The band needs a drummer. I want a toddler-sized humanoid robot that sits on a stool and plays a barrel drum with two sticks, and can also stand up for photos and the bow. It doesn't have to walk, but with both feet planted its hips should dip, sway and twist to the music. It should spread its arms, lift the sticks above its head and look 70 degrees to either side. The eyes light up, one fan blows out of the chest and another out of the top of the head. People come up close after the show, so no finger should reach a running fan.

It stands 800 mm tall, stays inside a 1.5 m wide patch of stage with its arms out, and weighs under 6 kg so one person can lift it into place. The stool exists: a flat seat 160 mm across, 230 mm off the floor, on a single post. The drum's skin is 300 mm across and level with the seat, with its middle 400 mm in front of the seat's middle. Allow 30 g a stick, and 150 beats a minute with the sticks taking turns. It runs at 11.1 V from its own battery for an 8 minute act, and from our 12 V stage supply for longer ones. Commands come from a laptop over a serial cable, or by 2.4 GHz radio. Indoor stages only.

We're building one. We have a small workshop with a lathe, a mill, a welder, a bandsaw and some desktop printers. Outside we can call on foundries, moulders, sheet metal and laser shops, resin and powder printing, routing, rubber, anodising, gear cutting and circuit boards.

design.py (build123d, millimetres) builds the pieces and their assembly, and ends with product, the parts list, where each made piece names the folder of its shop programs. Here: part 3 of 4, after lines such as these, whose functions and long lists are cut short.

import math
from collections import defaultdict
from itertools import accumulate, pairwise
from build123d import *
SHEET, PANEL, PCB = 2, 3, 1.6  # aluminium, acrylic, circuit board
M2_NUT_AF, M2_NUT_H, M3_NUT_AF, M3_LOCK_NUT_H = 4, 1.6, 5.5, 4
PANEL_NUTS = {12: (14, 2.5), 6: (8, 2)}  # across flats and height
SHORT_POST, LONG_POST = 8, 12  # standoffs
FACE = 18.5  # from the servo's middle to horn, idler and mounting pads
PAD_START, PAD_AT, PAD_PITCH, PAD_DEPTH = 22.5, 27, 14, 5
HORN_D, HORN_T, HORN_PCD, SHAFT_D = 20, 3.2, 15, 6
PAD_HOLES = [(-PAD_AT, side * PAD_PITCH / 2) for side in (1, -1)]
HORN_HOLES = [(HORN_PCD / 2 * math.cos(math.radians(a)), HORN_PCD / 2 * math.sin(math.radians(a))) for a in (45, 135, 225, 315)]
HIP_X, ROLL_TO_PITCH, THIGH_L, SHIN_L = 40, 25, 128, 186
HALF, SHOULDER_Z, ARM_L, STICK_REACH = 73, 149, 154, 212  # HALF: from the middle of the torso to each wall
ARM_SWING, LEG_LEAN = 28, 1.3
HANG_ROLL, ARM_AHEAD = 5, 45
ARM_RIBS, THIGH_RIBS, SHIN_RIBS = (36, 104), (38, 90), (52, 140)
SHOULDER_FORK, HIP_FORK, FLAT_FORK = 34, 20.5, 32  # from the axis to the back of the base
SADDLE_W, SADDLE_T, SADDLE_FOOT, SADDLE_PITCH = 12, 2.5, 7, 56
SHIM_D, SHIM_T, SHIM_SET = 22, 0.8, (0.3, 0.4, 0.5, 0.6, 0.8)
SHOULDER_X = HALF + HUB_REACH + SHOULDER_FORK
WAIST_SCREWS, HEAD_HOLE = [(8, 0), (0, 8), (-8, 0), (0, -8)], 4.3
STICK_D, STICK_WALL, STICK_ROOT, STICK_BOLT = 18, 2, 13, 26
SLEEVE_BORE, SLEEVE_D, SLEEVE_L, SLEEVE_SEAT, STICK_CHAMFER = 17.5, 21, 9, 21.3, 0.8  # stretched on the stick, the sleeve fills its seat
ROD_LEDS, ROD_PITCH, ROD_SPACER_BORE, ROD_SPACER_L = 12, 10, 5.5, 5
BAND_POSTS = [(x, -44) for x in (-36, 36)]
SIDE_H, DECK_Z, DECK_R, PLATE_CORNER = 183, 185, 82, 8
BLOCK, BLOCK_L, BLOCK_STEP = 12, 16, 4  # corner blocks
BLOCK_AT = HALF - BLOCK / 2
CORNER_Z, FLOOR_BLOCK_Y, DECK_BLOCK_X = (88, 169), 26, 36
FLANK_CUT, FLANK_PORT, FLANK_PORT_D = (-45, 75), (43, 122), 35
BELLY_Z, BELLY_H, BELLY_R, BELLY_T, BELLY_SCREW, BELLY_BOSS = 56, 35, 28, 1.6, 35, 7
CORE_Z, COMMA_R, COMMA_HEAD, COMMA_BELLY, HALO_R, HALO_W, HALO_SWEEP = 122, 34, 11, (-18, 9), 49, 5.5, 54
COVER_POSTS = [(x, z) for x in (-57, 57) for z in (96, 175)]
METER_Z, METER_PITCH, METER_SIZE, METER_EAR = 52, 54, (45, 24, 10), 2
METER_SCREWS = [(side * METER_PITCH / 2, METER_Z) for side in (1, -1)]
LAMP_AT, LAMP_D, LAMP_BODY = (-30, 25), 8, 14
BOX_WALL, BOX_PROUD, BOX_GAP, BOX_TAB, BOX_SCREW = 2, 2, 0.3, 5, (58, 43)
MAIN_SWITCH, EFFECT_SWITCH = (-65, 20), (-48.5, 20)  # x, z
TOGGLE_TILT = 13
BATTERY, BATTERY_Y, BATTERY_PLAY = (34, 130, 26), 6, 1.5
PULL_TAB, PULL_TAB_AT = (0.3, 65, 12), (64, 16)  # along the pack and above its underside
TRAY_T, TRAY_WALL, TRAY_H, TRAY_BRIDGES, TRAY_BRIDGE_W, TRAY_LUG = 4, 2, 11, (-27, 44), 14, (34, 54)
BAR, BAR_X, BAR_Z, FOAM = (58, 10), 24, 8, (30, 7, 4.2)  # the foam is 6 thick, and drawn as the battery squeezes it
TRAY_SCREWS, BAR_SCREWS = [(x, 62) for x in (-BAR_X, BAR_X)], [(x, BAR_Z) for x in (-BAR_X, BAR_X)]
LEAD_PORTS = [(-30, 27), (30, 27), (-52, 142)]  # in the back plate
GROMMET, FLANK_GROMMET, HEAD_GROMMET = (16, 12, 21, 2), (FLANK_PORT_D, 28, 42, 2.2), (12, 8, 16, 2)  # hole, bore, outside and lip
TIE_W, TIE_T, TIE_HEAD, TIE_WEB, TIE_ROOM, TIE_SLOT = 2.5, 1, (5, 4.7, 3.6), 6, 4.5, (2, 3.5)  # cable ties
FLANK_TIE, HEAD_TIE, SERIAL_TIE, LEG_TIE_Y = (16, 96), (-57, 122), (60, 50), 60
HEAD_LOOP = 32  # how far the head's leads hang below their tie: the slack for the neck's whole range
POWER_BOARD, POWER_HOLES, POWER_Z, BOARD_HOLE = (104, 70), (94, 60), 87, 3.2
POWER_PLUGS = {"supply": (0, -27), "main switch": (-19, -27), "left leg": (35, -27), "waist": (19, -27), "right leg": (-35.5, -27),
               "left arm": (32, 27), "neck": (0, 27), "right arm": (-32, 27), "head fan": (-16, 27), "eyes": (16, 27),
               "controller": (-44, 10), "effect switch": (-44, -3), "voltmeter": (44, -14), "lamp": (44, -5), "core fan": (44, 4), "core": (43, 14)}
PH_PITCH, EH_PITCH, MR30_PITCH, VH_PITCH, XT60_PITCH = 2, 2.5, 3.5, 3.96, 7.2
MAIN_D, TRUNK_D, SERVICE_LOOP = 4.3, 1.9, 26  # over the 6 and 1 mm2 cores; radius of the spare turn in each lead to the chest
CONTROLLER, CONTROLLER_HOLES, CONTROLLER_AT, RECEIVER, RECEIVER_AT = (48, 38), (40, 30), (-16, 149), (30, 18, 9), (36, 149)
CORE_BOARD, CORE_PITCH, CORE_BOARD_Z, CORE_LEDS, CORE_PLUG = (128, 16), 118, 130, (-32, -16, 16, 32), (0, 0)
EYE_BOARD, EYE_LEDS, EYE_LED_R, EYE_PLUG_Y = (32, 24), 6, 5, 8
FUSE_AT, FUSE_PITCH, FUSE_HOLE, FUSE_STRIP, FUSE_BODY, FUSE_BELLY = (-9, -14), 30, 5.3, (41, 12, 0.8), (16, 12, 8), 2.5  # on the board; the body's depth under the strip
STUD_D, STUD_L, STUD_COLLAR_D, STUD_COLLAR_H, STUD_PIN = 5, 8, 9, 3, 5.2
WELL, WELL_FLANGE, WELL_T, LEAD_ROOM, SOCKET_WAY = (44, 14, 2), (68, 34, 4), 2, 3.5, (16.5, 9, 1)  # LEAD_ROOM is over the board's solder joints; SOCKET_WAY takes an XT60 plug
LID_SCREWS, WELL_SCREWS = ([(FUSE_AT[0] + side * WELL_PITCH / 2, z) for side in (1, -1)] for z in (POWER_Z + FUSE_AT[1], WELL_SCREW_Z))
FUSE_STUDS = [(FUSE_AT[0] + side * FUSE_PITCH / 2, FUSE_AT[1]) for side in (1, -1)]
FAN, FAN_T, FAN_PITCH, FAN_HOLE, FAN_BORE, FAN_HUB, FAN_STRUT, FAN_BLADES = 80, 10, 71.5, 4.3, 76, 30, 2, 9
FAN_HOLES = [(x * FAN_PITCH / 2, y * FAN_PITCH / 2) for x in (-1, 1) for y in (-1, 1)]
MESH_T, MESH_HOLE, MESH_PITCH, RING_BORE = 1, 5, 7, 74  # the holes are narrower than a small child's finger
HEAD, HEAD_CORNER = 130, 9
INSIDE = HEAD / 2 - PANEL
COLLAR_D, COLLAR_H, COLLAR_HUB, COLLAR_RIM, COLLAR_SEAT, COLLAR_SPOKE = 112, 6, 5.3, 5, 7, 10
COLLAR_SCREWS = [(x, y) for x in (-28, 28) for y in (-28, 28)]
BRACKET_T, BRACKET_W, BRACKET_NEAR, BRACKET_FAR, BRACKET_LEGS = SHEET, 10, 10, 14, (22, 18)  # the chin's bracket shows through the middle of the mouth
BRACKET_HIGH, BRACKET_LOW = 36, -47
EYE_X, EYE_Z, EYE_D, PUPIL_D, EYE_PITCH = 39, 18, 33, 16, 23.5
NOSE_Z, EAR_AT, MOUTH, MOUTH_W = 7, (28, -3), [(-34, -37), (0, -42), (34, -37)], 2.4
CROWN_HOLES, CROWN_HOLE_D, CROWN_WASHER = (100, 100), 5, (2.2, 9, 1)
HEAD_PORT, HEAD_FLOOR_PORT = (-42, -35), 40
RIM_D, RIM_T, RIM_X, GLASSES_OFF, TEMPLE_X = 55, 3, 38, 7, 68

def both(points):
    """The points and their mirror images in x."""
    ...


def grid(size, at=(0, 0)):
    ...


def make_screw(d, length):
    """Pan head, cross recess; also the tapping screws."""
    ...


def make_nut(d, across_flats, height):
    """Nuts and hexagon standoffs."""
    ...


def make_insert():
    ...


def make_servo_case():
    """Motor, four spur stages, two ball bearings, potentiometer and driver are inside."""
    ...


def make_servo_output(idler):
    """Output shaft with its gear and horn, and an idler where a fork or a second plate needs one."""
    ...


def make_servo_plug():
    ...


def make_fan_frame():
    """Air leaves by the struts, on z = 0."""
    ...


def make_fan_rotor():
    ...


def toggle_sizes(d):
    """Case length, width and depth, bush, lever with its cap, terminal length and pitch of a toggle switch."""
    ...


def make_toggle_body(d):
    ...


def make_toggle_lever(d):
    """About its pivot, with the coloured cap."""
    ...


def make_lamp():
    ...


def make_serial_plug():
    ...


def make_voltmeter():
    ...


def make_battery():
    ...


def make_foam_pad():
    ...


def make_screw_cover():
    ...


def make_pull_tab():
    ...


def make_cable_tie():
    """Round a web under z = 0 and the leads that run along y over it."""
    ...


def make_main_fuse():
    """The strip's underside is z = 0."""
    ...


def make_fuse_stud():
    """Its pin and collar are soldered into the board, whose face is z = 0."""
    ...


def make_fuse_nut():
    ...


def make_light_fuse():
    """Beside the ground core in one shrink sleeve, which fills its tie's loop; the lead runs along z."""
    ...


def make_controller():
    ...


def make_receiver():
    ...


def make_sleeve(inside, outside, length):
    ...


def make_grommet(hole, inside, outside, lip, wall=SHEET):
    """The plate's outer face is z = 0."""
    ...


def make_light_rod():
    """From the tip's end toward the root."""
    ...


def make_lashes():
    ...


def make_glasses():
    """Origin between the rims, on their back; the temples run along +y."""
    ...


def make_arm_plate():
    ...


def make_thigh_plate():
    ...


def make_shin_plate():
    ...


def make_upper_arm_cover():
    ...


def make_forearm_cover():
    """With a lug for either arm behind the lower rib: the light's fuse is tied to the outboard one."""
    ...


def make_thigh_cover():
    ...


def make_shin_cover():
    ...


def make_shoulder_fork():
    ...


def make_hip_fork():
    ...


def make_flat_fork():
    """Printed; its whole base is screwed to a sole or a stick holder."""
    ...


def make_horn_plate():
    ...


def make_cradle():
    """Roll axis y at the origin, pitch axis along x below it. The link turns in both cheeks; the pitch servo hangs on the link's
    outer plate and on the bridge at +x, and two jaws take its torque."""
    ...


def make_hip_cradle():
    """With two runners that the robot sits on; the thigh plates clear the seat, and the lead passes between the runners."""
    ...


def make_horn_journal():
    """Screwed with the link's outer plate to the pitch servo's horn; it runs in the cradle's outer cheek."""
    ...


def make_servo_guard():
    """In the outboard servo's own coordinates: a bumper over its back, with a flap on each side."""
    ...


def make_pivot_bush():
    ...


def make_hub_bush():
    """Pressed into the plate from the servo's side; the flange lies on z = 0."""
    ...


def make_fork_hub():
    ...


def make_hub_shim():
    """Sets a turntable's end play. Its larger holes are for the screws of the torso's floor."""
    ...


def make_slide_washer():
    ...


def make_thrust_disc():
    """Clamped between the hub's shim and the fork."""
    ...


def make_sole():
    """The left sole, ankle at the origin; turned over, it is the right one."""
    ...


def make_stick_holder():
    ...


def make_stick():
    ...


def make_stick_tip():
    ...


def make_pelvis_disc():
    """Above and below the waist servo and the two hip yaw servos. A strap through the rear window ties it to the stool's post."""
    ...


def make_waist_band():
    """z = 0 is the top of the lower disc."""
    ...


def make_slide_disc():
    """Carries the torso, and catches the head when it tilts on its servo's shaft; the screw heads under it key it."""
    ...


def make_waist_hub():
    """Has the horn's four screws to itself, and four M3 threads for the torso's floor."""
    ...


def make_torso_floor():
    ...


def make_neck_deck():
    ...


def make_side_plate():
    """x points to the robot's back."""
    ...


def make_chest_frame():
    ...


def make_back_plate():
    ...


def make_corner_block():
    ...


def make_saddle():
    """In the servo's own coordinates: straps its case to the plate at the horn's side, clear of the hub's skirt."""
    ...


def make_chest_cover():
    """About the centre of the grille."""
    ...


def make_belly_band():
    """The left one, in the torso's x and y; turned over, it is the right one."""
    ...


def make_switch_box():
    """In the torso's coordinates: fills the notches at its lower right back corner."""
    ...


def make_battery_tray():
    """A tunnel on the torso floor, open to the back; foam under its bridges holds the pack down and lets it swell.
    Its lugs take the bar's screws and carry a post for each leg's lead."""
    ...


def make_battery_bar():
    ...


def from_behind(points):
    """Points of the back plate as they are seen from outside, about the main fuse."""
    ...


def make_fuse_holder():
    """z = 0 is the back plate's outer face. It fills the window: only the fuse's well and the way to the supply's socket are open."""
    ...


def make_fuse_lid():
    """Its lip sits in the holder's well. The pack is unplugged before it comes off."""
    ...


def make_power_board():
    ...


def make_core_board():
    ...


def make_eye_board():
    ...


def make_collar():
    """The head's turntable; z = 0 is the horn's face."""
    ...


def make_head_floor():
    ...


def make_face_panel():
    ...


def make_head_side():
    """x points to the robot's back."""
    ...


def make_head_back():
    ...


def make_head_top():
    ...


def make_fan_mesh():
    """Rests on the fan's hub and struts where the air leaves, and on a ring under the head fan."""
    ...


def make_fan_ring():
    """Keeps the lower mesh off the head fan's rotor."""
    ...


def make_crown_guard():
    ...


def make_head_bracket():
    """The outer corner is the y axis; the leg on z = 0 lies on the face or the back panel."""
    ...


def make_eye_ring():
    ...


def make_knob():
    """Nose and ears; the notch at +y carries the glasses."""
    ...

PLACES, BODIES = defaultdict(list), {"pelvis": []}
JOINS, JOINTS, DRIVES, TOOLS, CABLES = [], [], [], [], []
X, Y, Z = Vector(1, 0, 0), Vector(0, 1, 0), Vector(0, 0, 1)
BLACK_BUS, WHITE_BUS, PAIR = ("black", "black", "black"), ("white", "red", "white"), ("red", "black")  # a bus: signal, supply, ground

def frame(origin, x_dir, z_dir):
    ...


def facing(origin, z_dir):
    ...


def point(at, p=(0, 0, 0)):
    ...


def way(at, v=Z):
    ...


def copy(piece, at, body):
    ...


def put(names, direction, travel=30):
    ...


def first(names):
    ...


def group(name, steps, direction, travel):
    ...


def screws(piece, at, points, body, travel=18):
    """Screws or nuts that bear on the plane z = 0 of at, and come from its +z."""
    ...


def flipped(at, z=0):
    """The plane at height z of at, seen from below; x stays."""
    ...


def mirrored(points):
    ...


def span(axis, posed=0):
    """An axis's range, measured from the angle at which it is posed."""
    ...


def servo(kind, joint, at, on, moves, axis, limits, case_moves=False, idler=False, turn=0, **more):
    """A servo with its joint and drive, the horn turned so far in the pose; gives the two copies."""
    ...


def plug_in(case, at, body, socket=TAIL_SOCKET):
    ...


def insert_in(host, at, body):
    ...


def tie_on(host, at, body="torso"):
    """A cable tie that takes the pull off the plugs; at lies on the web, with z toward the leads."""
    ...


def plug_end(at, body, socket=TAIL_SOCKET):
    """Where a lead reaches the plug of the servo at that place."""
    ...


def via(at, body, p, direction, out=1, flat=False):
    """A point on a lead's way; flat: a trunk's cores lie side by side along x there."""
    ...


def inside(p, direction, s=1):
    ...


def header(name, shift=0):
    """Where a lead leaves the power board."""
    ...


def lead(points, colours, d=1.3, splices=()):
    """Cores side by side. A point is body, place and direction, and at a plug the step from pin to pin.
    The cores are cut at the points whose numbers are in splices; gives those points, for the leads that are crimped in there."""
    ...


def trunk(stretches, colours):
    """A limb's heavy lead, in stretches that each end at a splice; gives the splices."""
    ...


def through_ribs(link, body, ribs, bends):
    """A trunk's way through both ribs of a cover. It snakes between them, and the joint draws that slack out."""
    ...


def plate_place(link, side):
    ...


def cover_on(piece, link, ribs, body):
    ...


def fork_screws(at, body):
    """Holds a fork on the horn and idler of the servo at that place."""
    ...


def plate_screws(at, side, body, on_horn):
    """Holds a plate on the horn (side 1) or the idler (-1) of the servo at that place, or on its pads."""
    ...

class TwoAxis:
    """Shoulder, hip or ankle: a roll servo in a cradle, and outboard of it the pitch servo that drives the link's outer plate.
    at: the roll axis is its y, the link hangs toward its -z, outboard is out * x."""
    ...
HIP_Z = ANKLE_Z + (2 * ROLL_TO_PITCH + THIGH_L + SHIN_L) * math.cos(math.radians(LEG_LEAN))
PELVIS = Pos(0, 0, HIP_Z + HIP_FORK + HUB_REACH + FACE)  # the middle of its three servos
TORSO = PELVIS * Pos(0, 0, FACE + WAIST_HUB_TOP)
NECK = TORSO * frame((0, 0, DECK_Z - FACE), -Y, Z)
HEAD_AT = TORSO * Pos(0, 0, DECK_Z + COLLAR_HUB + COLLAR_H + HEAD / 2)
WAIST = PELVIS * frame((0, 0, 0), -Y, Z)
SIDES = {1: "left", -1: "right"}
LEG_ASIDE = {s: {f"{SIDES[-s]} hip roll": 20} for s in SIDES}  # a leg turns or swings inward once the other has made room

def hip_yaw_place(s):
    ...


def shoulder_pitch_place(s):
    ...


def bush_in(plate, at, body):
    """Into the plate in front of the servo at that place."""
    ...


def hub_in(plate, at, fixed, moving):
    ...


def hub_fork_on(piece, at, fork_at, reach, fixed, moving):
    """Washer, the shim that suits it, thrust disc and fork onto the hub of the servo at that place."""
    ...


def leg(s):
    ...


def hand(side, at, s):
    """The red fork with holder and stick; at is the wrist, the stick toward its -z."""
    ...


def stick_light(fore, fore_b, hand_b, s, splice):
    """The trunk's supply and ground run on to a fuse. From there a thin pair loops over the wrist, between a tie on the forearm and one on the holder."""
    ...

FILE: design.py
def arm(s):
    side = SIDES[s]
    fork_b, block_b, upper_b, fore_b, hand_b = (f"{side} {n}" for n in ("shoulder fork", "shoulder", "upper arm", "forearm", "stick"))
    at = TORSO * Pos(s * SHOULDER_X, 0, SHOULDER_Z) * Rot(0, -s * 90, 0)
    upper = at * Pos(0, 0, -ROLL_TO_PITCH) * Rot(ARM_SWING, 0, 0)
    fore = upper * Pos(0, 0, -ARM_L) * Rot(-ARM_SWING, 0, 0)
    wrist_at = fore * Pos(0, 0, -ARM_L)
    block = TwoAxis(at, s, block_b, "Shoulder cradle", "Shoulder servo guard")
    elbow, wrist = (link * frame((0, 0, -ARM_L), -Z, s * X) for link in (upper, fore))
    forward, outward, inward = way(at, -X), way(at, s * X), way(at, -s * X)
    elbow_horn, swing_turn = elbow * Rot(0, 0, -s * ARM_SWING), -s * ARM_SWING

    roll = servo("Arm servo", f"{side} shoulder roll", block.roll, fork_b, block_b, [0, -s, 0], span("shoulder roll", 90), True, True, after={f"{side} arm swing": ARM_SWING + ARM_AHEAD})
    swing = servo("Arm servo", f"{side} arm swing", block.pitch, block_b, upper_b, forward, span("arm swing", -ARM_SWING), turn=swing_turn)
    elbow_pair = servo("Arm servo", f"{side} elbow", elbow, upper_b, fore_b, forward, span("elbow", ARM_SWING), idler=True, turn=swing_turn)
    wrist_pair = servo("Arm servo", f"{side} wrist", wrist, fore_b, hand_b, forward, span("wrist"), idler=True)

    steps = block.outer_half(roll, swing, copy("Arm plate", plate_place(upper, s), upper_b), upper_b, swing_turn)
    steps += put(elbow_pair, inward, 10) + plate_screws(elbow, 1, upper_b, False) + plug_in(elbow_pair[0], elbow, upper_b)
    steps += put(copy("Arm plate", plate_place(upper, -s), upper_b), inward, 10) + plate_screws(elbow, -1, upper_b, False) + block.pivot()
    steps += put(copy("Arm plate", plate_place(fore, s), fore_b), outward, 10) + plate_screws(elbow_horn, 1, fore_b, True)
    steps += put(wrist_pair, inward, 10) + plate_screws(wrist, 1, fore_b, False) + plug_in(wrist_pair[0], wrist, fore_b)
    steps += put(copy("Arm plate", plate_place(fore, -s), fore_b), inward, 10) + plate_screws(elbow_horn, -1, fore_b, True) + plate_screws(wrist, -1, fore_b, False)
    steps += cover_on("Upper arm cover", upper, ARM_RIBS, upper_b) + cover_on("Forearm cover", fore, ARM_RIBS, fore_b)
    steps += hand(side, wrist_at, s) + fork_screws(wrist, hand_b)

    droop = 80 if s > 0 else 12
    at_pitch, at_swing, at_roll, at_elbow, at_wrist = trunk([
        [header(f"{side} arm"), inside((36, 34, 106), (0.2, -1, -0.4), s)],
        [inside((44, 4, 92), (0.3, -1, -0.2), s), inside((58, -9, 92), (1, 0, 0.1), s), [*inside((HALF - TIE_ROOM / 2, *FLANK_TIE), (0, 1, 0), s), TRUNK_D * Z], inside((60, 36, 109), (0, 0.5, 1), s),
         inside((HALF + 1, *FLANK_PORT), (1, 0, 0), s), inside((88, 54, 104), (0, 0.6, -1), s), inside((88, 80, 102), (0, 0.6, 1), s), block.via((18, 62, 16), (0.8, -0.7, -0.4))],
        [block.via((20, 48, -6), (-0.6, -0.2, -1))],
        [block.via((2, 36, -32), (-0.3, -0.4, -1)), *through_ribs(upper, upper_b, ARM_RIBS, 3)],
        [via(upper, upper_b, (2, 10, -114), (0, 1, -0.2), s, True), via(upper, upper_b, (4, 30, -135), (0, 0.3, -1), s), via(fore, fore_b, (0, 32, -26), (-0.6, 0, -1), s),
         via(fore, fore_b, (-droop, 22, -60), (0, 0, -1), s), via(fore, fore_b, (-12, 18, -83), (0.7, -0.4, -0.4), s), via(fore, fore_b, (0, -1, -ARM_RIBS[1]), (0, 0, -1), s, True)]], BLACK_BUS)
    lead([at_pitch, inside((49, 10, 103), (0.1, -1, 0), s), plug_end(shoulder_pitch_place(s), "torso")], BLACK_BUS)
    block.drops([at_swing, block.via((39, 34, 14), (0.4, -1, 0))], [at_roll, block.via((6, 34, -16), (-0.6, -1, -0.1))], BLACK_BUS)
    lead([at_elbow, plug_end(elbow, upper_b)], BLACK_BUS)
    lead([at_wrist, plug_end(wrist, fore_b)], BLACK_BUS)
    steps += stick_light(fore, fore_b, hand_b, s, at_wrist)
    return group(f"{side} arm", steps, [s, 0, 0], 40) + fork_screws(block.roll, fork_b)


def pelvis():
    waist = servo("Leg servo", "waist", WAIST, "pelvis", "torso", [0, 0, 1], span("waist"))
    yaws = {s: servo("Leg servo", f"{side} hip yaw", hip_yaw_place(s), "pelvis", f"{side} hip fork", [0, 0, s], span("hip yaw"), after=LEG_ASIDE[s]) for s, side in SIDES.items()}
    top, bottom = PELVIS * Pos(0, 0, FACE + SHEET), flipped(PELVIS, -FACE - SHEET)
    pads = [(x + across, -along) for x in (-HIP_X, 0, HIP_X) for along, across in PAD_HOLES]
    steps = first(lower := copy("Pelvis disc", PELVIS * Pos(0, 0, -FACE - SHEET), "pelvis"))
    for s, side in SIDES.items():
        steps += hub_in(lower, hip_yaw_place(s), "pelvis", f"{side} hip fork")
    for pair in (waist, *yaws.values()):
        steps += put(pair, [0, 0, 1], 10)
    steps += screws("Screw M2x6", bottom, mirrored(pads), "pelvis") + put(copy("Waist band", PELVIS * Pos(0, 0, -FACE), "pelvis"), [0, 0, 1], 45)
    steps += screws("Tapping screw 8", bottom, mirrored(BAND_POSTS), "pelvis")
    steps += put(copy("Waist hub", PELVIS * Pos(0, 0, FACE), "torso"), [0, 0, 1], 10)
    upper = copy("Pelvis disc", PELVIS * Pos(0, 0, FACE), "pelvis")
    steps += group("upper disc", first(upper) + bush_in(upper, WAIST, "pelvis"), [0, 0, 1], 15)
    steps += screws("Screw M2x6", top, pads, "pelvis") + screws("Tapping screw 8", top, BAND_POSTS, "pelvis") + plug_in(waist[0], WAIST, "pelvis")
    for s, side in SIDES.items():
        steps += plug_in(yaws[s][0], hip_yaw_place(s), "pelvis")
        steps += hub_fork_on("Hip fork", hip_yaw_place(s), Pos(s * HIP_X, 0, HIP_Z), HIP_FORK, "pelvis", f"{side} hip fork")
    steps += put(copy("Slide disc", top, "pelvis"), [0, 0, 1], 10) + put(copy("Hub shim", TORSO * Pos(0, 0, -SHIM_T), "torso"), [0, 0, 1], 10)
    return steps + screws("Screw M2x8", TORSO, HORN_HOLES, "torso")


def saddled(pair, at):
    """A servo under a torso plate that is already there: on its pads, and strapped by a saddle."""
    seat, behind = at * Pos(0, 0, FACE + SHEET), way(at, -Z)
    return (put(pair, behind, 10) + screws("Screw M2x6", seat, PAD_HOLES, "torso") + put(copy("Saddle", at, "torso"), behind, 40)
            + screws("Tapping screw 8", seat, [(0, side * SADDLE_PITCH / 2) for side in (1, -1)], "torso") + plug_in(pair[0], at, "torso"))


def on_posts(piece, wall, points, board_at, studs=()):
    """A board on standoffs; wall is the plate's face that they stand on, z toward the board. Studs are soldered into its back first."""
    board, soldered = copy(piece, board_at, "torso"), [copy("Fuse stud", flipped(board_at * Pos(*p)), "torso") for p in studs]
    JOINS.extend([stud, board, "solder"] for stud in soldered)
    fitted = group(piece.lower(), first(board) + put(soldered, way(wall, -Z), 5), way(wall), 15) if studs else put(board, way(wall), 15)
    return (put([copy("Standoff 8", wall * Pos(*p), "torso") for p in points], way(wall), 10) + screws("Screw M3x5", flipped(wall, -SHEET), mirrored(points), "torso")
            + fitted + screws("Screw M3x5", wall * Pos(0, 0, SHORT_POST + PCB), points, "torso"))

def main_fuse(behind):
    """Holder, fuse and lid all go on from outside; behind is the back plate's outer face."""
    at, out = behind * Pos(-FUSE_AT[0], POWER_Z + FUSE_AT[1]), way(behind)
    flange, strip = at * Pos(0, 0, WELL_T), at * Pos(0, 0, STUD_COLLAR_H - SHORT_POST - SHEET)
    return (put(copy("Fuse holder", at, "torso"), out, 15) + screws("Screw M3x5", flange, from_behind(WELL_SCREWS), "torso")
            + put(copy("Main fuse", strip, "torso"), out, 20) + screws("Fuse nut", strip * Pos(0, 0, FUSE_STRIP[2]), both([(FUSE_PITCH / 2, 0)]), "torso")
            + put(copy("Fuse lid", flange, "torso"), out, 10) + screws("Screw M3x6", flange * Pos(0, 0, WELL_T), from_behind(LID_SCREWS), "torso"))


def fan(name, at, body):
    pair = [copy("Fan frame", at, body), copy("Fan rotor", at, name)]
    JOINTS.append({"name": name, "type": "hinge", "on": body, "moves": name, "at": point(at), "axis": way(at)})
    DRIVES.append({"joint": name, "by": pair, "rated": 0.003, "peak": 0.005, "speed": 15000})
    return pair


def toggle(name, d, x, z):
    """Off in the middle, as drawn; up is on, and the terminal for down is left free."""
    at = TORSO * frame((x, HALF + SHEET + BOX_PROUD - BOX_WALL, z), Z, Y)
    pivot = at * Pos(0, 0, toggle_sizes(d)[3] - 0.36 * d)
    pair = [copy(f"{name} body", at, "torso"), copy(f"{name} lever", pivot, name.lower())]
    JOINTS.append({"name": name.lower(), "type": "hinge", "on": "torso", "moves": name.lower(), "at": point(pivot), "axis": way(at, Y), "range": [-TOGGLE_TILT, TOGGLE_TILT], "holds_by": pair})
    return put(pair, [0, -1, 0], 70) + put(copy(f"{name} nut", at * Pos(0, 0, BOX_WALL), "torso"), [0, 1, 0], 40)


BACK_WALL = TORSO * frame((0, HALF, 0), X, -Y)  # inner face of the back plate
FRONT_WALL = TORSO * frame((0, -HALF, 0), X, -Y)  # inner face of the chest frame
POWER_AT = BACK_WALL * Pos(0, POWER_Z, SHORT_POST)
CONTROLLER_PLACE = BACK_WALL * Pos(*CONTROLLER_AT, SHORT_POST)
CORE_AT = FRONT_WALL * Pos(0, CORE_BOARD_Z, -SHORT_POST - PCB)
COVER_AT = FRONT_WALL * Pos(0, CORE_Z, SHEET + LONG_POST)
FLANKS = {s: TORSO * frame((s * (HALF + SHEET), 0, 0), s * Y, s * X) for s in SIDES}  # outer faces of the side plates
DECK_TOP = TORSO * Pos(0, 0, DECK_Z + SHEET)
WALL_SCREWS, DECK_BLOCK_SCREWS = both([(BLOCK_AT, z - BLOCK_STEP) for z in CORNER_Z]), both([(DECK_BLOCK_X + BLOCK_STEP, DECK_Z - BLOCK / 2)])
SERIAL_AT = TORSO * frame((72, 8, -14), Y, (0.85, 0, -0.5))


def deck_blocks(side):
    return [copy("Corner block", TORSO * frame((s * DECK_BLOCK_X, side * BLOCK_AT, DECK_Z - BLOCK / 2), Y, s * X), "torso") for s in SIDES]


def torso():
    """All but the front, which stays open for a hand until every lead is plugged into the power board."""
    body, up = "torso", [0, 0, 1]
    floor = first(copy("Torso floor", TORSO, body))
    floor += put([copy("Corner block", TORSO * frame((x, y, SHEET + BLOCK / 2), X, y * Y), body) for x, y in grid((2 * BLOCK_AT, 2 * FLOOR_BLOCK_Y))], up, 10)
    floor += screws("Screw M3x8", flipped(TORSO), grid((2 * BLOCK_AT, 2 * (FLOOR_BLOCK_Y - BLOCK_STEP))), body)
    floor += put(tray := copy("Battery tray", TORSO * Pos(0, 0, SHEET), body), up, 10) + screws("Tapping screw 8", flipped(TORSO), mirrored(TRAY_SCREWS), body)
    for (x, z), (post_x, lead_z) in zip(BAR_SCREWS, LEAD_PORTS):
        floor += insert_in(tray, TORSO * facing((x, HALF, z), Y), body) + tie_on(tray, TORSO * Pos(post_x, LEG_TIE_Y, lead_z - TIE_ROOM / 2))
    for y in TRAY_BRIDGES:
        floor += put(pad := copy("Foam pad", TORSO * Pos(0, y, SHEET + TRAY_T + BATTERY[2]), body), [0, 1, 0], HALF - y + 10)
        JOINS.append([pad, tray, "glue"])
    steps = group("floor", floor, up, 20) + screws("Screw M3x6", TORSO * Pos(0, 0, SHEET), WAIST_SCREWS, body)
    steps += put(screw_cover := copy("Screw cover", TORSO * Pos(0, 0, SHEET + TRAY_T), body), up, 15)
    JOINS.append([screw_cover, tray, "glue"])

    for s, side in SIDES.items():
        at = shoulder_pitch_place(s)
        pair = servo("Arm servo", f"{side} shoulder pitch", at, body, f"{side} shoulder fork", [-1, 0, 0], span("shoulder pitch"))
        flank = first(plate := copy("Side plate", TORSO * frame((s * (HALF + SHEET / 2) - SHEET / 2, 0, 0), Y, X), body))
        flank += put(copy("Flank grommet", FLANKS[s] * Pos(s * FLANK_PORT[0], FLANK_PORT[1]), body), [s, 0, 0], 10)
        flank += hub_in(plate, at, body, f"{side} shoulder fork") + saddled(pair, at) + tie_on(plate, TORSO * frame((s * HALF, *FLANK_TIE), Z, -s * X))
        flank += put([copy("Corner block", TORSO * Pos(s * BLOCK_AT, y, z), body) for y in (-BLOCK_AT, BLOCK_AT) for z in CORNER_Z], [-s, 0, 0], 10)
        flank += screws("Screw M3x8", FLANKS[s], both([(BLOCK_AT, z + BLOCK_STEP) for z in CORNER_Z]), body)
        flank += hub_fork_on("Shoulder fork", at, TORSO * frame((s * SHOULDER_X, 0, SHOULDER_Z), s * Z, -s * X), SHOULDER_FORK, body, f"{side} shoulder fork")
        if s > 0:
            lamp = FLANKS[s] * Pos(*LAMP_AT)
            flank += put(copy("Pilot lamp", lamp, body), [1, 0, 0], 20) + put(copy("Pilot lamp nut", flipped(lamp, -SHEET), body), [-1, 0, 0], 20)
        steps += group(f"{side} flank", flank, [s, 0, 0], 60) + screws("Screw M3x8", FLANKS[s], both([(FLOOR_BLOCK_Y + BLOCK_STEP, SHEET + BLOCK / 2)]), body)

    box = first(copy("Switch box", TORSO, body)) + toggle("Main switch", 12, *MAIN_SWITCH) + toggle("Effect switch", 6, *EFFECT_SWITCH)
    steps += group("switches", box, [0, 1, 0], 50) + screws("Tapping screw 6.5", FLANKS[-1], [(-BOX_SCREW[0], BOX_SCREW[1])], body)

    behind = TORSO * frame((0, HALF + SHEET, 0), -X, Y)
    back = first(plate := copy("Back plate", BACK_WALL * Pos(0, 0, -SHEET), body)) + put(deck_blocks(1), [0, -1, 0], 10) + screws("Screw M3x8", behind, DECK_BLOCK_SCREWS, body)
    back += put([copy("Grommet", behind * Pos(-x, z), body) for x, z in LEAD_PORTS], [0, 1, 0], 10)
    back += tie_on(plate, behind * Pos(-HEAD_TIE[0], HEAD_TIE[1])) + tie_on(plate, BACK_WALL * Pos(*SERIAL_TIE))
    back += on_posts("Power board", BACK_WALL, grid(POWER_HOLES, (0, POWER_Z)), POWER_AT, FUSE_STUDS) + main_fuse(behind)
    back += on_posts("Controller", BACK_WALL, grid(CONTROLLER_HOLES, CONTROLLER_AT), CONTROLLER_PLACE)
    back += put(receiver := copy("Receiver", BACK_WALL * Pos(*RECEIVER_AT), body), [0, -1, 0], 10)
    JOINS.append([receiver, plate, "glue"])  # double-sided tape
    steps += group("back", back, [0, 1, 0], 40) + screws("Screw M3x8", behind, WALL_SCREWS, body) + screws("Tapping screw 6.5", behind, [BOX_SCREW], body)

    neck = servo("Arm servo", "neck", NECK, body, "head", up, span("neck"))
    front_screws, back_screws = (both([(DECK_BLOCK_X - BLOCK_STEP, side * BLOCK_AT)]) for side in (-1, 1))
    deck = first(copy("Neck deck", TORSO * Pos(0, 0, DECK_Z), body)) + saddled(neck, NECK) + put(deck_blocks(-1), [0, 0, -1], 10) + screws("Screw M3x8", DECK_TOP, front_screws, body)
    steps += group("deck", deck, up, 50) + screws("Screw M3x8", DECK_TOP, back_screws, body) + put(copy("Slide disc", DECK_TOP, body), up, 10)

    pack, tab = (copy(piece, TORSO * Pos(0, 0, SHEET + TRAY_T) * Pos(*at), body) for piece, at in (("Battery", (0, BATTERY_Y)), ("Pull tab", (BATTERY[0] / 2, *PULL_TAB_AT))))
    bar, pad = copy("Battery bar", behind * Pos(0, BAR_Z), body), copy("Foam pad", flipped(behind * Pos(0, BAR_Z + (BAR[1] - FOAM[1]) / 2)), body)
    JOINS.extend([[tab, pack, "glue"], [pad, bar, "glue"]])
    steps += group("battery", first(pack) + put(tab, [1, 0, 0], 5), [0, 1, 0], BATTERY[1] + 15)
    steps += group("battery bar", first(bar) + put(pad, [0, -1, 0], 10), [0, 1, 0], 20) + screws("Screw M3x8", behind * Pos(0, 0, SHEET), BAR_SCREWS, body)
    return steps + put(copy("Serial plug", SERIAL_AT, body), [1, 0, 0], 30)


def chest():
    """Goes on last and comes off first: its three leads are long enough to be plugged with frame and cover held aside."""
    body, before = "torso", FRONT_WALL * Pos(0, 0, SHEET)
    front = first(copy("Chest frame", FRONT_WALL, body))
    front += put([copy("Standoff 12", before * Pos(*p), body) for p in COVER_POSTS], [0, -1, 0], 10) + screws("Screw M3x6", flipped(FRONT_WALL), mirrored(COVER_POSTS), body)
    front += on_posts("Core board", flipped(FRONT_WALL), mirrored(both([(CORE_PITCH / 2, CORE_BOARD_Z)])), CORE_AT)
    front += put(copy("Voltmeter", before * Pos(0, METER_Z), body), [0, -1, 0], 10) + screws("Screw M2x4", before * Pos(0, 0, METER_EAR), METER_SCREWS, body)
    front += put([copy("Belly band", TORSO * Pos(0, 0, BELLY_Z) * Rot(0, 90 - 90 * s, 0), body) for s in SIDES], [0, 1, 0], 10)
    front += screws("Tapping screw 8", before, both([(BELLY_SCREW, BELLY_Z)]), body)
    steps = group("front", front, [0, -1, 0], 60) + screws("Screw M3x8", before, WALL_SCREWS + DECK_BLOCK_SCREWS, body)
    for s in SIDES:
        steps += screws("Tapping screw 8", FLANKS[s], [(-s * BELLY_SCREW, BELLY_Z)], body)

    cover = first(copy("Chest cover", COVER_AT, body)) + put(copy("Fan mesh", flipped(COVER_AT), body), [0, 1, 0], 10)
    cover += put(fan("core fan", flipped(COVER_AT, -MESH_T), body), [0, 1, 0], 10)
    cover += screws("Screw M3x20", COVER_AT * Pos(0, 0, PANEL), FAN_HOLES, body, 25) + screws("Lock nut M3", flipped(COVER_AT, -MESH_T - FAN_T), FAN_HOLES, body)
    return steps + group("chest cover", cover, [0, -1, 0], 30) + screws("Screw M3x8", before * Pos(0, 0, LONG_POST + PANEL), COVER_POSTS, body)


FACE_AT = HEAD_AT * frame((0, -INSIDE, 0), X, -Y)  # inner face of the face panel


def head():
    body, up = "head", [0, 0, 1]
    collar = TORSO * Pos(0, 0, DECK_Z)
    steps = put(copy("Collar", collar, body), up, 10) + screws("Screw M2x10", collar * Pos(0, 0, COLLAR_SEAT), HORN_HOLES, body)

    def bracket(wall, corner, inward):
        """In the corner between the face (wall -1) or back (1) and another panel."""
        return copy("Head bracket", HEAD_AT * frame((corner[0], wall * INSIDE, corner[1]), inward, -wall * Y), body)

    middle, near = [(0, wall * (INSIDE - BRACKET_FAR)) for wall in (1, -1)], INSIDE - BRACKET_NEAR
    floor_at = HEAD_AT * Pos(0, 0, -HEAD / 2)
    floor = first(copy("Head floor", floor_at, body)) + put([bracket(wall, (0, -INSIDE), Z) for wall in (1, -1)], up, 10) + screws("Screw M2x5", flipped(floor_at), middle, body)
    steps += group("head floor", floor, up, 10) + screws("Tapping screw 8", floor_at * Pos(0, 0, PANEL), COLLAR_SCREWS, body)

    outside = FACE_AT * Pos(0, 0, PANEL)
    face = first(copy("Face panel", FACE_AT, body))
    face += put([bracket(-1, (0, INSIDE), -Z)] + [bracket(-1, (s * INSIDE, z), -s * X) for s in SIDES for z in (BRACKET_HIGH, BRACKET_LOW)], [0, 1, 0], 10)
    face += screws("Screw M2x5", outside, [(0, near)] + both([(near, BRACKET_HIGH), (near, BRACKET_LOW)]), body)
    for s in SIDES:
        eye, ears = outside * Pos(s * EYE_X, EYE_Z), both([(EYE_PITCH / 2, 0)])
        ring, lashes = copy("Eye ring", eye, body), copy("Lashes", eye * Pos(0, 0, 1) * Rot(0, 0, -s * 8), body)
        JOINS.append([lashes, ring, "glue"])
        face += put(ring, [0, -1, 0], 10) + screws("Screw M2x10", eye * Pos(0, 0, PANEL), ears, body) + put(copy("Eye board", eye * Pos(0, 0, -PANEL - PCB), body), [0, 1, 0], 10)
        face += put([copy("Nut M2", flipped(eye, -PANEL - PCB) * Pos(*p), body) for p in ears], [0, 1, 0], 8) + put(lashes, [0, -1, 0], 10)
    knobs = [copy("Knob", outside * Pos(0, NOSE_Z), body)]
    face += put(knobs[0], [0, -1, 0], 10) + screws("Tapping screw 8", flipped(FACE_AT), [(0, -NOSE_Z)], body)
    steps += group("face", face, [0, -1, 0], 30) + screws("Screw M2x5", outside, [(0, -near)], body)

    behind = HEAD_AT * frame((0, HEAD / 2, 0), -X, Y)
    back = first(copy("Head back", HEAD_AT * frame((0, HEAD / 2, 0), X, -Y), body))
    back += put([bracket(1, (0, INSIDE), -Z)] + [bracket(1, (s * INSIDE, BRACKET_HIGH), -s * X) for s in SIDES], [0, -1, 0], 10)
    back += screws("Screw M2x5", behind, [(0, near)] + both([(near, BRACKET_HIGH)]), body)
    back += put(copy("Head grommet", behind * Pos(-HEAD_PORT[0], HEAD_PORT[1]), body), [0, 1, 0], 10)
    stop = HEAD_AT * Pos(HEAD_PORT[0], INSIDE - HEAD_GROMMET[3] - TIE_HEAD[1] / 2, HEAD_PORT[1] - (TIE_ROOM - SHEET) / 2)  # a tie on the leads, too large for the grommet
    steps += group("head back", back, [0, 1, 0], 30) + screws("Screw M2x5", behind, [(0, -near)], body) + [{"put": [copy("Cable tie", stop, body)], "in_place": "tied"}]

    for s, side in SIDES.items():
        cheek = HEAD_AT * frame((s * HEAD / 2, 0, 0), s * Y, s * X)
        ear = cheek * Pos(s * EAR_AT[0], EAR_AT[1])
        knobs.append(copy("Knob", ear, body))
        panel = first(copy("Head side", HEAD_AT * frame((s * (INSIDE + PANEL / 2) - PANEL / 2, 0, 0), Y, X), body)) + put(knobs[-1], [s, 0, 0], 10)
        steps += group(f"{side} cheek", panel + screws("Tapping screw 8", flipped(ear, -PANEL), [(0, 0)], body), [s, 0, 0], 20)
        steps += screws("Screw M2x5", cheek, both([(INSIDE - BRACKET_FAR, BRACKET_HIGH)]) + [(s * (BRACKET_FAR - INSIDE), BRACKET_LOW)], body)

    under, crown = HEAD_AT * Pos(0, 0, INSIDE), HEAD_AT * Pos(0, 0, HEAD / 2)
    intake = flipped(under, -MESH_T - FAN_T)  # the fan's open underside
    top = first(copy("Head top", under, body)) + put(copy("Fan mesh", flipped(under), body), [0, 0, -1], 10) + put(fan("head fan", flipped(under, -MESH_T), body), [0, 0, -1], 10)
    top += put(copy("Fan ring", intake, body), [0, 0, -1], 10) + put(copy("Fan mesh", intake * Pos(0, 0, PANEL), body), [0, 0, -1], 10)
    top += screws("Screw M3x25", intake * Pos(0, 0, PANEL + MESH_T), FAN_HOLES, body, 30)
    top += put(copy("Crown guard", crown, body), up, 15) + screws("Lock nut M3", crown * Pos(0, 0, SHEET), FAN_HOLES, body)
    steps += group("crown", top, up, 30) + screws("Crown washer", crown, middle, body) + screws("Screw M2x6", crown * Pos(0, 0, CROWN_WASHER[2]), middle, body)
    glasses = copy("Glasses", HEAD_AT * Pos(0, -HEAD / 2 - GLASSES_OFF, EYE_Z), body)
    JOINS.extend([glasses, knob, "rests"] for knob in knobs)
    return steps + put(glasses, up, 90)


def harness():
    """The leads of torso and head; those of the limbs stand with their limb."""
    def skull(p, direction):
        return via(HEAD_AT, "head", p, direction)

    def spare_turn(x, y, z):
        """A service loop, entered and left at its lowest point, heading forward."""
        angles = [k * math.pi / 2 for k in range(5)]
        return [inside((x - a, y - SERVICE_LOOP * math.sin(a), z + SERVICE_LOOP * (1 - math.cos(a))), (-1 / SERVICE_LOOP, -math.cos(a), math.sin(a))) for a in angles]

    wall, (leg_x, leg_z) = HALF + SHEET / 2, LEAD_PORTS[1]
    lead([header("waist"), inside((27, 41, 46), (0.3, 0, -1)), inside((leg_x, LEG_TIE_Y - 4, leg_z + 1), (0, 1, 0)), inside((leg_x, wall, leg_z + 1), (0, 1, 0)),
          via(PELVIS, "pelvis", (22, 112, 16), (-0.3, 0, -1)), via(PELVIS, "pelvis", (0, 76, -6), (0, -1, 0.1)), plug_end(WAIST, "pelvis")], BLACK_BUS)
    lead([header("neck"), inside((6, 36, 124), (0.2, -0.6, 1)), inside((4, 46, 148), (-0.2, 0.2, 1)), plug_end(NECK, "torso")], BLACK_BUS)
    plug_x, plug_z = POWER_PLUGS["supply"]
    for shift, colour in ((XT60_PITCH / 2, "red"), (-XT60_PITCH / 2, "black")):  # round the outside to the socket on the back of the power board
        lead([inside((plug_x + shift, BATTERY_Y + BATTERY[1] / 2, 22), (0, 1, 0)), inside((plug_x + shift, 98, 41), (0, 0, 1)), inside((plug_x + shift, HALF + SHEET, POWER_Z + plug_z), (0, -1, 0)),
              via(POWER_AT, "torso", (plug_x + shift, plug_z, 0), (0, 0, 1))], [colour], MAIN_D)
    for name, d, (x, z) in (("main switch", 12, MAIN_SWITCH), ("effect switch", 6, EFFECT_SWITCH)):
        *_, depth, _, _, tag, pitch = toggle_sizes(d)
        end, (px, pz) = HALF + SHEET + BOX_PROUD - BOX_WALL - depth - tag, POWER_PLUGS[name]
        for k, drop in enumerate((0, pitch)):
            if name == "main switch":
                shift = XT60_PITCH * (k - 0.5)
                lead([header(name, shift), inside((px + shift - 2, 28, POWER_Z + pz - 3), (-0.2, -1, -0.3)), inside((-40 + 5 * k, 8, 38 - drop), (-0.4, 0, -1)),
                      inside((x, end, z - drop), (-0.5, 1, 0))], ["red"], MAIN_D)
            else:
                lead([header(name, 1.5 * (2 * k - 1)), inside((px - 2 + 4 * k, 36, POWER_Z + pz - 6), (-0.1, -1, -0.6)), inside((-42 + 3 * k, 28, 36 - drop), (-0.2, 0, -1)),
                      inside((x, 44, z - drop), (0, 1, 0)), inside((x, end, z - drop), (0, 1, 0))], ["green"], 1.2)
    lead([header("voltmeter"), *spare_turn(14, -20, 48), inside((0, -HALF - SHEET, METER_Z), (0, -1, 0))], PAIR, 1.1)
    lead([header("lamp"), inside((44, 10, 66), (0, -1, -0.8)), inside((44, -20, 32), (0.2, -0.7, -0.7)), inside((HALF + SHEET - LAMP_BODY, *LAMP_AT), (1, 0, 0))], PAIR, 1.1)
    lead([header("core fan"), *spare_turn(26, -20, 62), inside((0, -HALF - 3, 73), (0, -1, 0)), via(COVER_AT, "torso", (0, -FAN / 2, -2 - MESH_T), (0, 1, 0))], PAIR, 1.1)
    lead([header("core"), *spare_turn(-4, -4, 74), inside((-4, -42, 108), (0.1, -0.4, 1)), via(CORE_AT, "torso", (*CORE_PLUG, 0), (0, 0, 1))], BLACK_BUS, 1)
    top = PCB + 8
    lead([header("controller"), inside((-34, 38, 114), (0.4, 0, 1)), via(CONTROLLER_PLACE, "torso", (-8, -15, top), (0, 0, -1))], BLACK_BUS)
    lead([via(CONTROLLER_PLACE, "torso", (20, 4, top), (0, 0, 1)), inside((17, 44, 153), (1, 0, 0)), via(BACK_WALL, "torso", (RECEIVER_AT[0] - 8, RECEIVER_AT[1] + 4, RECEIVER[2]), (0, 0, -1))], BLACK_BUS, 1)
    lead([via(CONTROLLER_PLACE, "torso", (8, -15, top), (0, 0, 1)), inside((8, 32, 100), (0.3, 0, -1)), inside((52, 44, 68), (0.6, 0.8, -0.2)), inside((SERIAL_TIE[0], HALF - TIE_ROOM / 2, SERIAL_TIE[1] + 3), (0, 0, -1)),
          inside((62, 68, 8), (0, 0, -1)), inside((62, 52, -14), (0, -1, -0.2)), inside((60, 22, -9), (0, -1, 0.1)), via(SERIAL_AT, "torso", (0, 0, 0), (0, 0, 1))], BLACK_BUS, 1)
    port_x, port_z = LEAD_PORTS[2]
    for k, name in enumerate(("head fan", "eyes")):
        off = 4 * k - 2
        way_up = [header(name), inside((-36, 44 + off, 126), (-1, 0, 0.4)), inside((port_x + off, wall, port_z), (0, 1, 0)), inside((-54 + off, 86, 135), (0, 0, -1)),
                  inside((HEAD_TIE[0], HALF + SHEET + TIE_ROOM / 2 + off / 2, HEAD_TIE[1]), (0, 0, -1)), inside((-56 + off, 94, HEAD_TIE[1] - HEAD_LOOP), (0, 1, 0)), inside((-52 + off, 112, 165), (0, -0.2, 1)),
                  *[skull((HEAD_PORT[0], y, HEAD_PORT[1] - off / 2), (0, -1, 0)) for y in (HEAD / 2, INSIDE - 8)]]
        if name == "eyes":
            lead(way_up + [skull((-EYE_X, -20, -10), (0, -1, 0.5)), skull((-EYE_X, PCB - INSIDE, EYE_Z - EYE_PLUG_Y), (0, -1, 0))], BLACK_BUS, 1)
        else:
            lead(way_up + [skull((-52, 20, 0), (0, -0.4, 1)), skull((-52, 2, 46), (0, -0.1, 1)), skull((-FAN / 2, 0, INSIDE - 4), (1, 0, 0))], PAIR, 1.1)
    lead([skull((-EYE_X, PCB - INSIDE, EYE_Z + EYE_PLUG_Y), (0, 1, 0)), skull((0, -38, EYE_Z), (1, 0, -0.2)), skull((EYE_X, PCB - INSIDE, EYE_Z - EYE_PLUG_Y), (0, -1, 0))], BLACK_BUS, 1)


def copies(piece, shape):
    return [at * shape for at in PLACES[piece]]


def made(folder, material, finish):
    return {"folder": folder, "material": material, "finish": finish}


def tapped(d, pitch, starts, direction, depth, male=False):
    return [{"male": male, "d": d, "pitch": pitch, "from": list(p), "to": list(Vector(p) + direction * depth)} for p in starts]


def servo_pieces(kind, name):
    faces = lambda points, depth, sides: [t for side in sides for t in tapped(2, 0.4, [(x, y, side * FACE) for x, y in points], -side * Z, depth)]
    return {f"{kind} case": {"bought": name, "material": "PA6-GF30", "finish": "black plastic", "grams": 54, "threads": faces(PAD_HOLES, PAD_DEPTH, (1, -1))},
            f"{kind} horn": {"bought": name, "material": "aluminium", "finish": "aluminium", "grams": 7, "threads": faces(HORN_HOLES, HORN_T, (1,))},
            f"{kind} horn and idler": {"bought": name, "material": "aluminium", "finish": "aluminium", "grams": 9, "threads": faces(HORN_HOLES, HORN_T, (1, -1))}}


def toggle_pieces(name, d, pitch, rating, colour, grams):
    unit = f"toggle switch M{d}, on-off-on, {rating}, with a lever cap"
    return {f"{name} body": {"bought": unit, "material": "brass", "finish": "nickel plated", "grams": grams, "threads": tapped(d, pitch, [(0, 0, 0.5)], Z, toggle_sizes(d)[3] - 0.5, True)},
            f"{name} lever": {"bought": unit, "material": "brass", "finish": f"{colour} plastic", "grams": grams / 4},
            f"{name} nut": {"bought": f"panel nut M{d} x {pitch}", "material": "brass", "finish": "nickel plated", "grams": {12: 1.2, 6: 0.4}[d], "threads": tapped(d, pitch, [(0, 0, 0)], Z, PANEL_NUTS[d][1])}}


def pose(**values):
    return {f"{side} {joint.replace('_', ' ')}": value[k] if isinstance(value, tuple) else value for joint, value in values.items() for k, side in enumerate(SIDES.values())}


if __name__ == "__main__":
    order = pelvis() + torso() + head() + leg(1) + leg(-1) + arm(1) + arm(-1) + chest()
    harness()
    servo_case, horn, horn_and_idler = make_servo_case(), make_servo_output(False), make_servo_output(True)
    cradle, servo_guard, flat_fork = make_cradle(), make_servo_guard(), make_flat_fork()
    assembly = Compound(children=[
        *copies("Pelvis disc", make_pelvis_disc()),  # Pelvis disc
        *copies("Waist band", make_waist_band()),  # Waist band
        *copies("Slide disc", make_slide_disc()),  # Slide disc
        *copies("Waist hub", make_waist_hub()),  # Waist hub
        *copies("Torso floor", make_torso_floor()),  # Torso floor
        *copies("Neck deck", make_neck_deck()),  # Neck deck
        *copies("Side plate", make_side_plate()),  # Side plate
        *copies("Chest frame", make_chest_frame()),  # Chest frame
        *copies("Back plate", make_back_plate()),  # Back plate
        *copies("Corner block", make_corner_block()),  # Corner block
        *copies("Saddle", make_saddle()),  # Saddle
        *copies("Chest cover", make_chest_cover()),  # Chest cover
        *copies("Belly band", make_belly_band()),  # Belly band
        *copies("Switch box", make_switch_box()),  # Switch box
        *copies("Battery tray", make_battery_tray()),  # Battery tray
        *copies("Battery bar", make_battery_bar()),  # Battery bar
        *copies("Fuse holder", make_fuse_holder()),  # Fuse holder
        *copies("Fuse lid", make_fuse_lid()),  # Fuse lid
        *copies("Power board", make_power_board()),  # Power board
        *copies("Core board", make_core_board()),  # Core board
        *copies("Eye board", make_eye_board()),  # Eye board
        *copies("Collar", make_collar()),  # Collar
        *copies("Head floor", make_head_floor()),  # Head floor
        *copies("Face panel", make_face_panel()),  # Face panel
        *copies("Head side", make_head_side()),  # Head side
        *copies("Head back", make_head_back()),  # Head back
        *copies("Head top", make_head_top()),  # Head top
        *copies("Crown guard", make_crown_guard()),  # Crown guard
        *copies("Fan mesh", make_fan_mesh()),  # Fan mesh
        *copies("Fan ring", make_fan_ring()),  # Fan ring
        *copies("Head bracket", make_head_bracket()),  # Head bracket
        *copies("Eye ring", make_eye_ring()),  # Eye ring
        *copies("Knob", make_knob()),  # Knob
        *copies("Shoulder fork", make_shoulder_fork()),  # Shoulder fork
        *copies("Hip fork", make_hip_fork()),  # Hip fork
        *copies("Ankle fork", flat_fork),  # Ankle fork
        *copies("Wrist fork", flat_fork),  # Wrist fork
        *copies("Horn plate", make_horn_plate()),  # Horn plate
        *copies("Hip cradle", make_hip_cradle()),  # Hip cradle
        *copies("Leg cradle", cradle),  # Leg cradle
        *copies("Shoulder cradle", cradle),  # Shoulder cradle
        *copies("Leg servo guard", servo_guard),  # Leg servo guard
        *copies("Shoulder servo guard", servo_guard),  # Shoulder servo guard
        *copies("Pivot bush", make_pivot_bush()),  # Pivot bush
        *copies("Hub bush", make_hub_bush()),  # Hub bush
        *copies("Horn journal", make_horn_journal()),  # Horn journal
        *copies("Fork hub", make_fork_hub()),  # Fork hub
        *copies("Hub shim", make_hub_shim()),  # Hub shim
        *copies("Slide washer", make_slide_washer()),  # Slide washer
        *copies("Thrust disc", make_thrust_disc()),  # Thrust disc
        *copies("Arm plate", make_arm_plate()),  # Arm plate
        *copies("Thigh plate", make_thigh_plate()),  # Thigh plate
        *copies("Shin plate", make_shin_plate()),  # Shin plate
        *copies("Upper arm cover", make_upper_arm_cover()),  # Upper arm cover
        *copies("Forearm cover", make_forearm_cover()),  # Forearm cover
        *copies("Thigh cover", make_thigh_cover()),  # Thigh cover
        *copies("Shin cover", make_shin_cover()),  # Shin cover
        *copies("Sole", make_sole()),  # Sole
        *copies("Stick holder", make_stick_holder()),  # Stick holder
        *copies("Stick", make_stick()),  # Stick
        *copies("Stick tip", make_stick_tip()),  # Stick tip
        *copies("Leg servo case", servo_case),  # Leg servo case
        *copies("Leg servo horn", horn),  # Leg servo horn
        *copies("Leg servo horn and idler", horn_and_idler),  # Leg servo horn and idler
        *copies("Arm servo case", servo_case),  # Arm servo case
        *copies("Arm servo horn", horn),  # Arm servo horn
        *copies("Arm servo horn and idler", horn_and_idler),  # Arm servo horn and idler
        *copies("Servo plug", make_servo_plug()),  # Servo plug
        *copies("Fan frame", make_fan_frame()),  # Fan frame
        *copies("Fan rotor", make_fan_rotor()),  # Fan rotor
        *copies("Main switch body", make_toggle_body(12)),  # Main switch body
        *copies("Main switch lever", make_toggle_lever(12)),  # Main switch lever
        *copies("Main switch nut", make_nut(12, *PANEL_NUTS[12])),  # Main switch nut
        *copies("Effect switch body", make_toggle_body(6)),  # Effect switch body
        *copies("Effect switch lever", make_toggle_lever(6)),  # Effect switch lever
        *copies("Effect switch nut", make_nut(6, *PANEL_NUTS[6])),  # Effect switch nut
        *copies("Pilot lamp", make_lamp()),  # Pilot lamp
        *copies("Pilot lamp nut", make_nut(LAMP_D, 13, 4)),  # Pilot lamp nut
        *copies("Serial plug", make_serial_plug()),  # Serial plug
        *copies("Voltmeter", make_voltmeter()),  # Voltmeter
        *copies("Battery", make_battery()),  # Battery
        *copies("Foam pad", make_foam_pad()),  # Foam pad
        *copies("Screw cover", make_screw_cover()),  # Screw cover
        *copies("Pull tab", make_pull_tab()),  # Pull tab
        *copies("Main fuse", make_main_fuse()),  # Main fuse
        *copies("Fuse stud", make_fuse_stud()),  # Fuse stud
        *copies("Fuse nut", make_fuse_nut()),  # Fuse nut
        *copies("Light fuse", make_light_fuse()),  # Light fuse
        *copies("Controller", make_controller()),  # Controller
        *copies("Receiver", make_receiver()),  # Receiver

        *copies("Grommet", make_grommet(*GROMMET)),  # Grommet
        *copies("Flank grommet", make_grommet(*FLANK_GROMMET)),  # Flank grommet
        *copies("Head grommet", make_grommet(*HEAD_GROMMET, PANEL)),  # Head grommet
        *copies("Cable tie", make_cable_tie()),  # Cable tie
        *copies("Stick sleeve", make_sleeve(SLEEVE_BORE, SLEEVE_D, SLEEVE_L)),  # Stick sleeve
        *copies("Rod spacer", make_sleeve(ROD_SPACER_BORE, STICK_D - 2 * STICK_WALL, ROD_SPACER_L)),  # Rod spacer
        *copies("Light rod", make_light_rod()),  # Light rod
        *copies("Lashes", make_lashes()),  # Lashes
        *copies("Glasses", make_glasses()),  # Glasses
        *copies("Standoff 8", make_nut(3, M3_NUT_AF, SHORT_POST)),  # Standoff 8
        *copies("Standoff 12", make_nut(3, M3_NUT_AF, LONG_POST)),  # Standoff 12
        *copies("Insert", make_insert()),  # Insert
        *copies("Crown washer", make_sleeve(*CROWN_WASHER)),  # Crown washer
        *copies("Screw M2x4", make_screw(2, 4)),  # Screw M2x4
        *copies("Screw M2x5", make_screw(2, 5)),  # Screw M2x5
        *copies("Screw M2x6", make_screw(2, 6)),  # Screw M2x6
        *copies("Screw M2x8", make_screw(2, 8)),  # Screw M2x8
        *copies("Screw M2x10", make_screw(2, 10)),  # Screw M2x10
        *copies("Screw M2x12", make_screw(2, 12)),  # Screw M2x12
        *copies("Screw M3x5", make_screw(3, 5)),  # Screw M3x5
        *copies("Screw M3x6", make_screw(3, 6)),  # Screw M3x6
        *copies("Screw M3x8", make_screw(3, 8)),  # Screw M3x8
        *copies("Screw M3x20", make_screw(3, 20)),  # Screw M3x20
        *copies("Screw M3x25", make_screw(3, 25)),  # Screw M3x25
        *copies("Screw M4x35", make_screw(4, 35)),  # Screw M4x35
        *copies("Tapping screw 6.5", make_screw(2.2, 6.5)),  # Tapping screw 6.5
        *copies("Tapping screw 8", make_screw(2.2, 8)),  # Tapping screw 8
        *copies("Nut M2", make_nut(2, M2_NUT_AF, M2_NUT_H)),  # Nut M2
        *copies("Lock nut M3", make_nut(3, M3_NUT_AF, M3_LOCK_NUT_H)),  # Lock nut M3
        *copies("Lock nut M4", make_nut(4, 7, 5)),  # Lock nut M4
    ])

    ALU, OPAL, WHITE, GREEN = "aluminium 5052-H32", "#e4e6f0 plastic", "#f0f1f5 plastic", "#5f9e4a plastic"
    FAN_UNIT = "axial fan 80 x 80 x 10 with brushless motor, 12 V 1.8 W"
    HIPS_BACK = 5  # the hips go back as the arms come forward, so that it stands as safely as at rest

    def stance(dip, sway, twist):
        """Both soles stay flat in their places while the pelvis dips, sways and twists over them."""
        shin_lean, stride = round(dip * THIGH_L / SHIN_L, 1), round(twist * HIP_X / (THIGH_L + SHIN_L), 1)
        return pose(hip_yaw=(twist, -twist), hip_roll=(sway, -sway), ankle_roll=(-sway, sway), knee=dip + shin_lean,
                    hip_pitch=(HIPS_BACK + dip - stride, HIPS_BACK + dip + stride), ankle_pitch=(shin_lean - HIPS_BACK + stride, shin_lean - HIPS_BACK - stride))

    home = pose(shoulder_roll=HANG_ROLL - 90, arm_swing=ARM_SWING, elbow=-ARM_SWING)
    ready = pose(shoulder_pitch=20, shoulder_roll=-80, arm_swing=38, elbow=32, wrist=0) | stance(8, 0, 0)
    beats = []
    for n, swing in enumerate((-2, -3, -2, 0, 2, 3, 2, 0)):
        sticks = (1, -1)[n % 2]
        beats.append({"move": {**pose(elbow=(24, 46)[::sticks], wrist=(-22, 26)[::sticks]), **stance(11 + 3 * sticks, swing / 2, -1.5 * swing),
                               "waist": 4 * swing, "neck": 8 * swing, "core fan": 360 * (n + 1), "head fan": 360 * (n + 1)}, "seconds": 0.35})
    product = {
        "name": "Kosan-kun drum-playing humanoid robot",
        "yearly": 1,
        "pieces": {  # the nylon comes off the printer white and is dyed where it has a colour
            "Pelvis disc": made("pelvis_disc", ALU, "aluminium"),
            "Waist band": made("waist_band", "PA12", WHITE),
            "Slide disc": made("slide_disc", "acetal (POM)", "#d8dade plastic"),
            "Waist hub": made("waist_hub", "aluminium 6061-T6", "aluminium"),
            "Torso floor": made("torso_floor", ALU, "aluminium"),
            "Neck deck": made("neck_deck", ALU, "aluminium"),
            "Side plate": made("side_plate", ALU, "aluminium"),
            "Chest frame": made("chest_frame", ALU, "aluminium"),
            "Back plate": made("back_plate", ALU, "aluminium"),
            "Corner block": made("corner_block", "aluminium 6061-T6", "aluminium"),
            "Saddle": made("saddle", "PA12", "black plastic"),
            "Chest cover": made("chest_cover", "acrylic", WHITE),
            "Belly band": made("belly_band", "PA12", WHITE),
            "Switch box": made("switch_box", "PA12", "#2466d8 plastic"),
            "Battery tray": made("battery_tray", "PA12", "black plastic"),
            "Battery bar": made("battery_bar", ALU, "aluminium"),
            "Fuse holder": made("fuse_holder", "PA12", "black plastic"),
            "Fuse lid": made("fuse_lid", "PA12", "black plastic"),
            "Power board": made("power_board", "FR4", "green plastic"),
            "Core board": made("core_board", "FR4", "black plastic"),
            "Eye board": made("eye_board", "FR4", "black plastic"),
            "Collar": made("collar", "PA12", "#b01840 plastic"),
            "Head floor": made("head_floor", "acrylic", OPAL),
            "Face panel": made("face_panel", "acrylic", OPAL),
            "Head side": made("head_side", "acrylic", OPAL),
            "Head back": made("head_back", "acrylic", OPAL),
            "Head top": made("head_top", "acrylic", OPAL),
            "Crown guard": made("crown_guard", "acrylic", "clear"),
            "Fan mesh": made("fan_mesh", ALU, "aluminium"),
            "Fan ring": made("fan_ring", "acrylic", "clear"),
            "Head bracket": made("head_bracket", ALU, "aluminium"),
            "Eye ring": made("eye_ring", "acrylic", "#e0600c plastic"),
            "Knob": made("knob", "PA12", "white plastic"),
            "Shoulder fork": made("shoulder_fork", ALU, "#8a22c8 anodised aluminium"),
            "Hip fork": made("hip_fork", ALU, "#5a2070 anodised aluminium"),
            "Ankle fork": made("flat_fork", "PA12", GREEN),
            "Wrist fork": made("flat_fork", "PA12", "#a81828 plastic"),
            "Horn plate": made("horn_plate", ALU, "aluminium"),
            "Hip cradle": made("hip_cradle", "PA12", GREEN),
            "Leg cradle": made("cradle", "PA12", GREEN),
            "Shoulder cradle": made("cradle", "PA12", "#cfd2d8 plastic"),
            "Leg servo guard": made("servo_guard", "PA12", GREEN),
            "Shoulder servo guard": made("servo_guard", "PA12", "#cfd2d8 plastic"),
            "Pivot bush": made("pivot_bush", "phosphor bronze", "bronze"),
            "Hub bush": made("hub_bush", "acetal (POM)", "white plastic"),
            "Horn journal": made("horn_journal", "aluminium 7075-T6", "aluminium"),
            "Fork hub": made("fork_hub", "aluminium 6061-T6", "aluminium"),
            "Hub shim": made("hub_shim", "stainless steel 304", "stainless steel"),
            "Slide washer": made("slide_washer", "acetal (POM)", "black plastic"),
            "Thrust disc": made("thrust_disc", ALU, "aluminium"),
            "Arm plate": made("arm_plate", ALU, "aluminium"),
            "Thigh plate": made("thigh_plate", ALU, "aluminium"),
            "Shin plate": made("shin_plate", ALU, "aluminium"),
            "Upper arm cover": made("upper_arm_cover", "PA12", WHITE),
            "Forearm cover": made("forearm_cover", "PA12", WHITE),
            "Thigh cover": made("thigh_cover", "PA12", WHITE),
            "Shin cover": made("shin_cover", "PA12", WHITE),
            "Sole": made("sole", ALU, "aluminium"),
            "Stick holder": made("stick_holder", "resin", "clear"),
            "Stick": made("stick", "acrylic", "clear"),
            "Stick tip": made("stick_tip", "acrylic", "clear"),
            **servo_pieces("Leg servo", "serial bus robot servo 41 x 21 x 30, 9 to 12.6 V, 4.1 N m and 3 A at stall, 0.17 s per 60 degrees"),
            **servo_pieces("Arm servo", "serial bus robot servo 41 x 21 x 30, 9 to 12.6 V, 3.0 N m and 3 A at stall, 0.12 s per 60 degrees"),
            "Servo plug": {"bought": "JST EH plug housing, 3 pins, keyed", "material": "PA6", "finish": "white plastic", "grams": 0.3},
            "Fan frame": {"bought": FAN_UNIT, "material": "PBT-GF30", "finish": "black plastic", "grams": 22},
            "Fan rotor": {"bought": FAN_UNIT, "material": "PBT-GF30", "finish": "#25222e plastic", "grams": 14},
            **toggle_pieces("Main switch", 12, 1, "50 A 12 V DC", "red", 28),
            **toggle_pieces("Effect switch", 6, 0.75, "5 A 28 V DC", "green", 4),
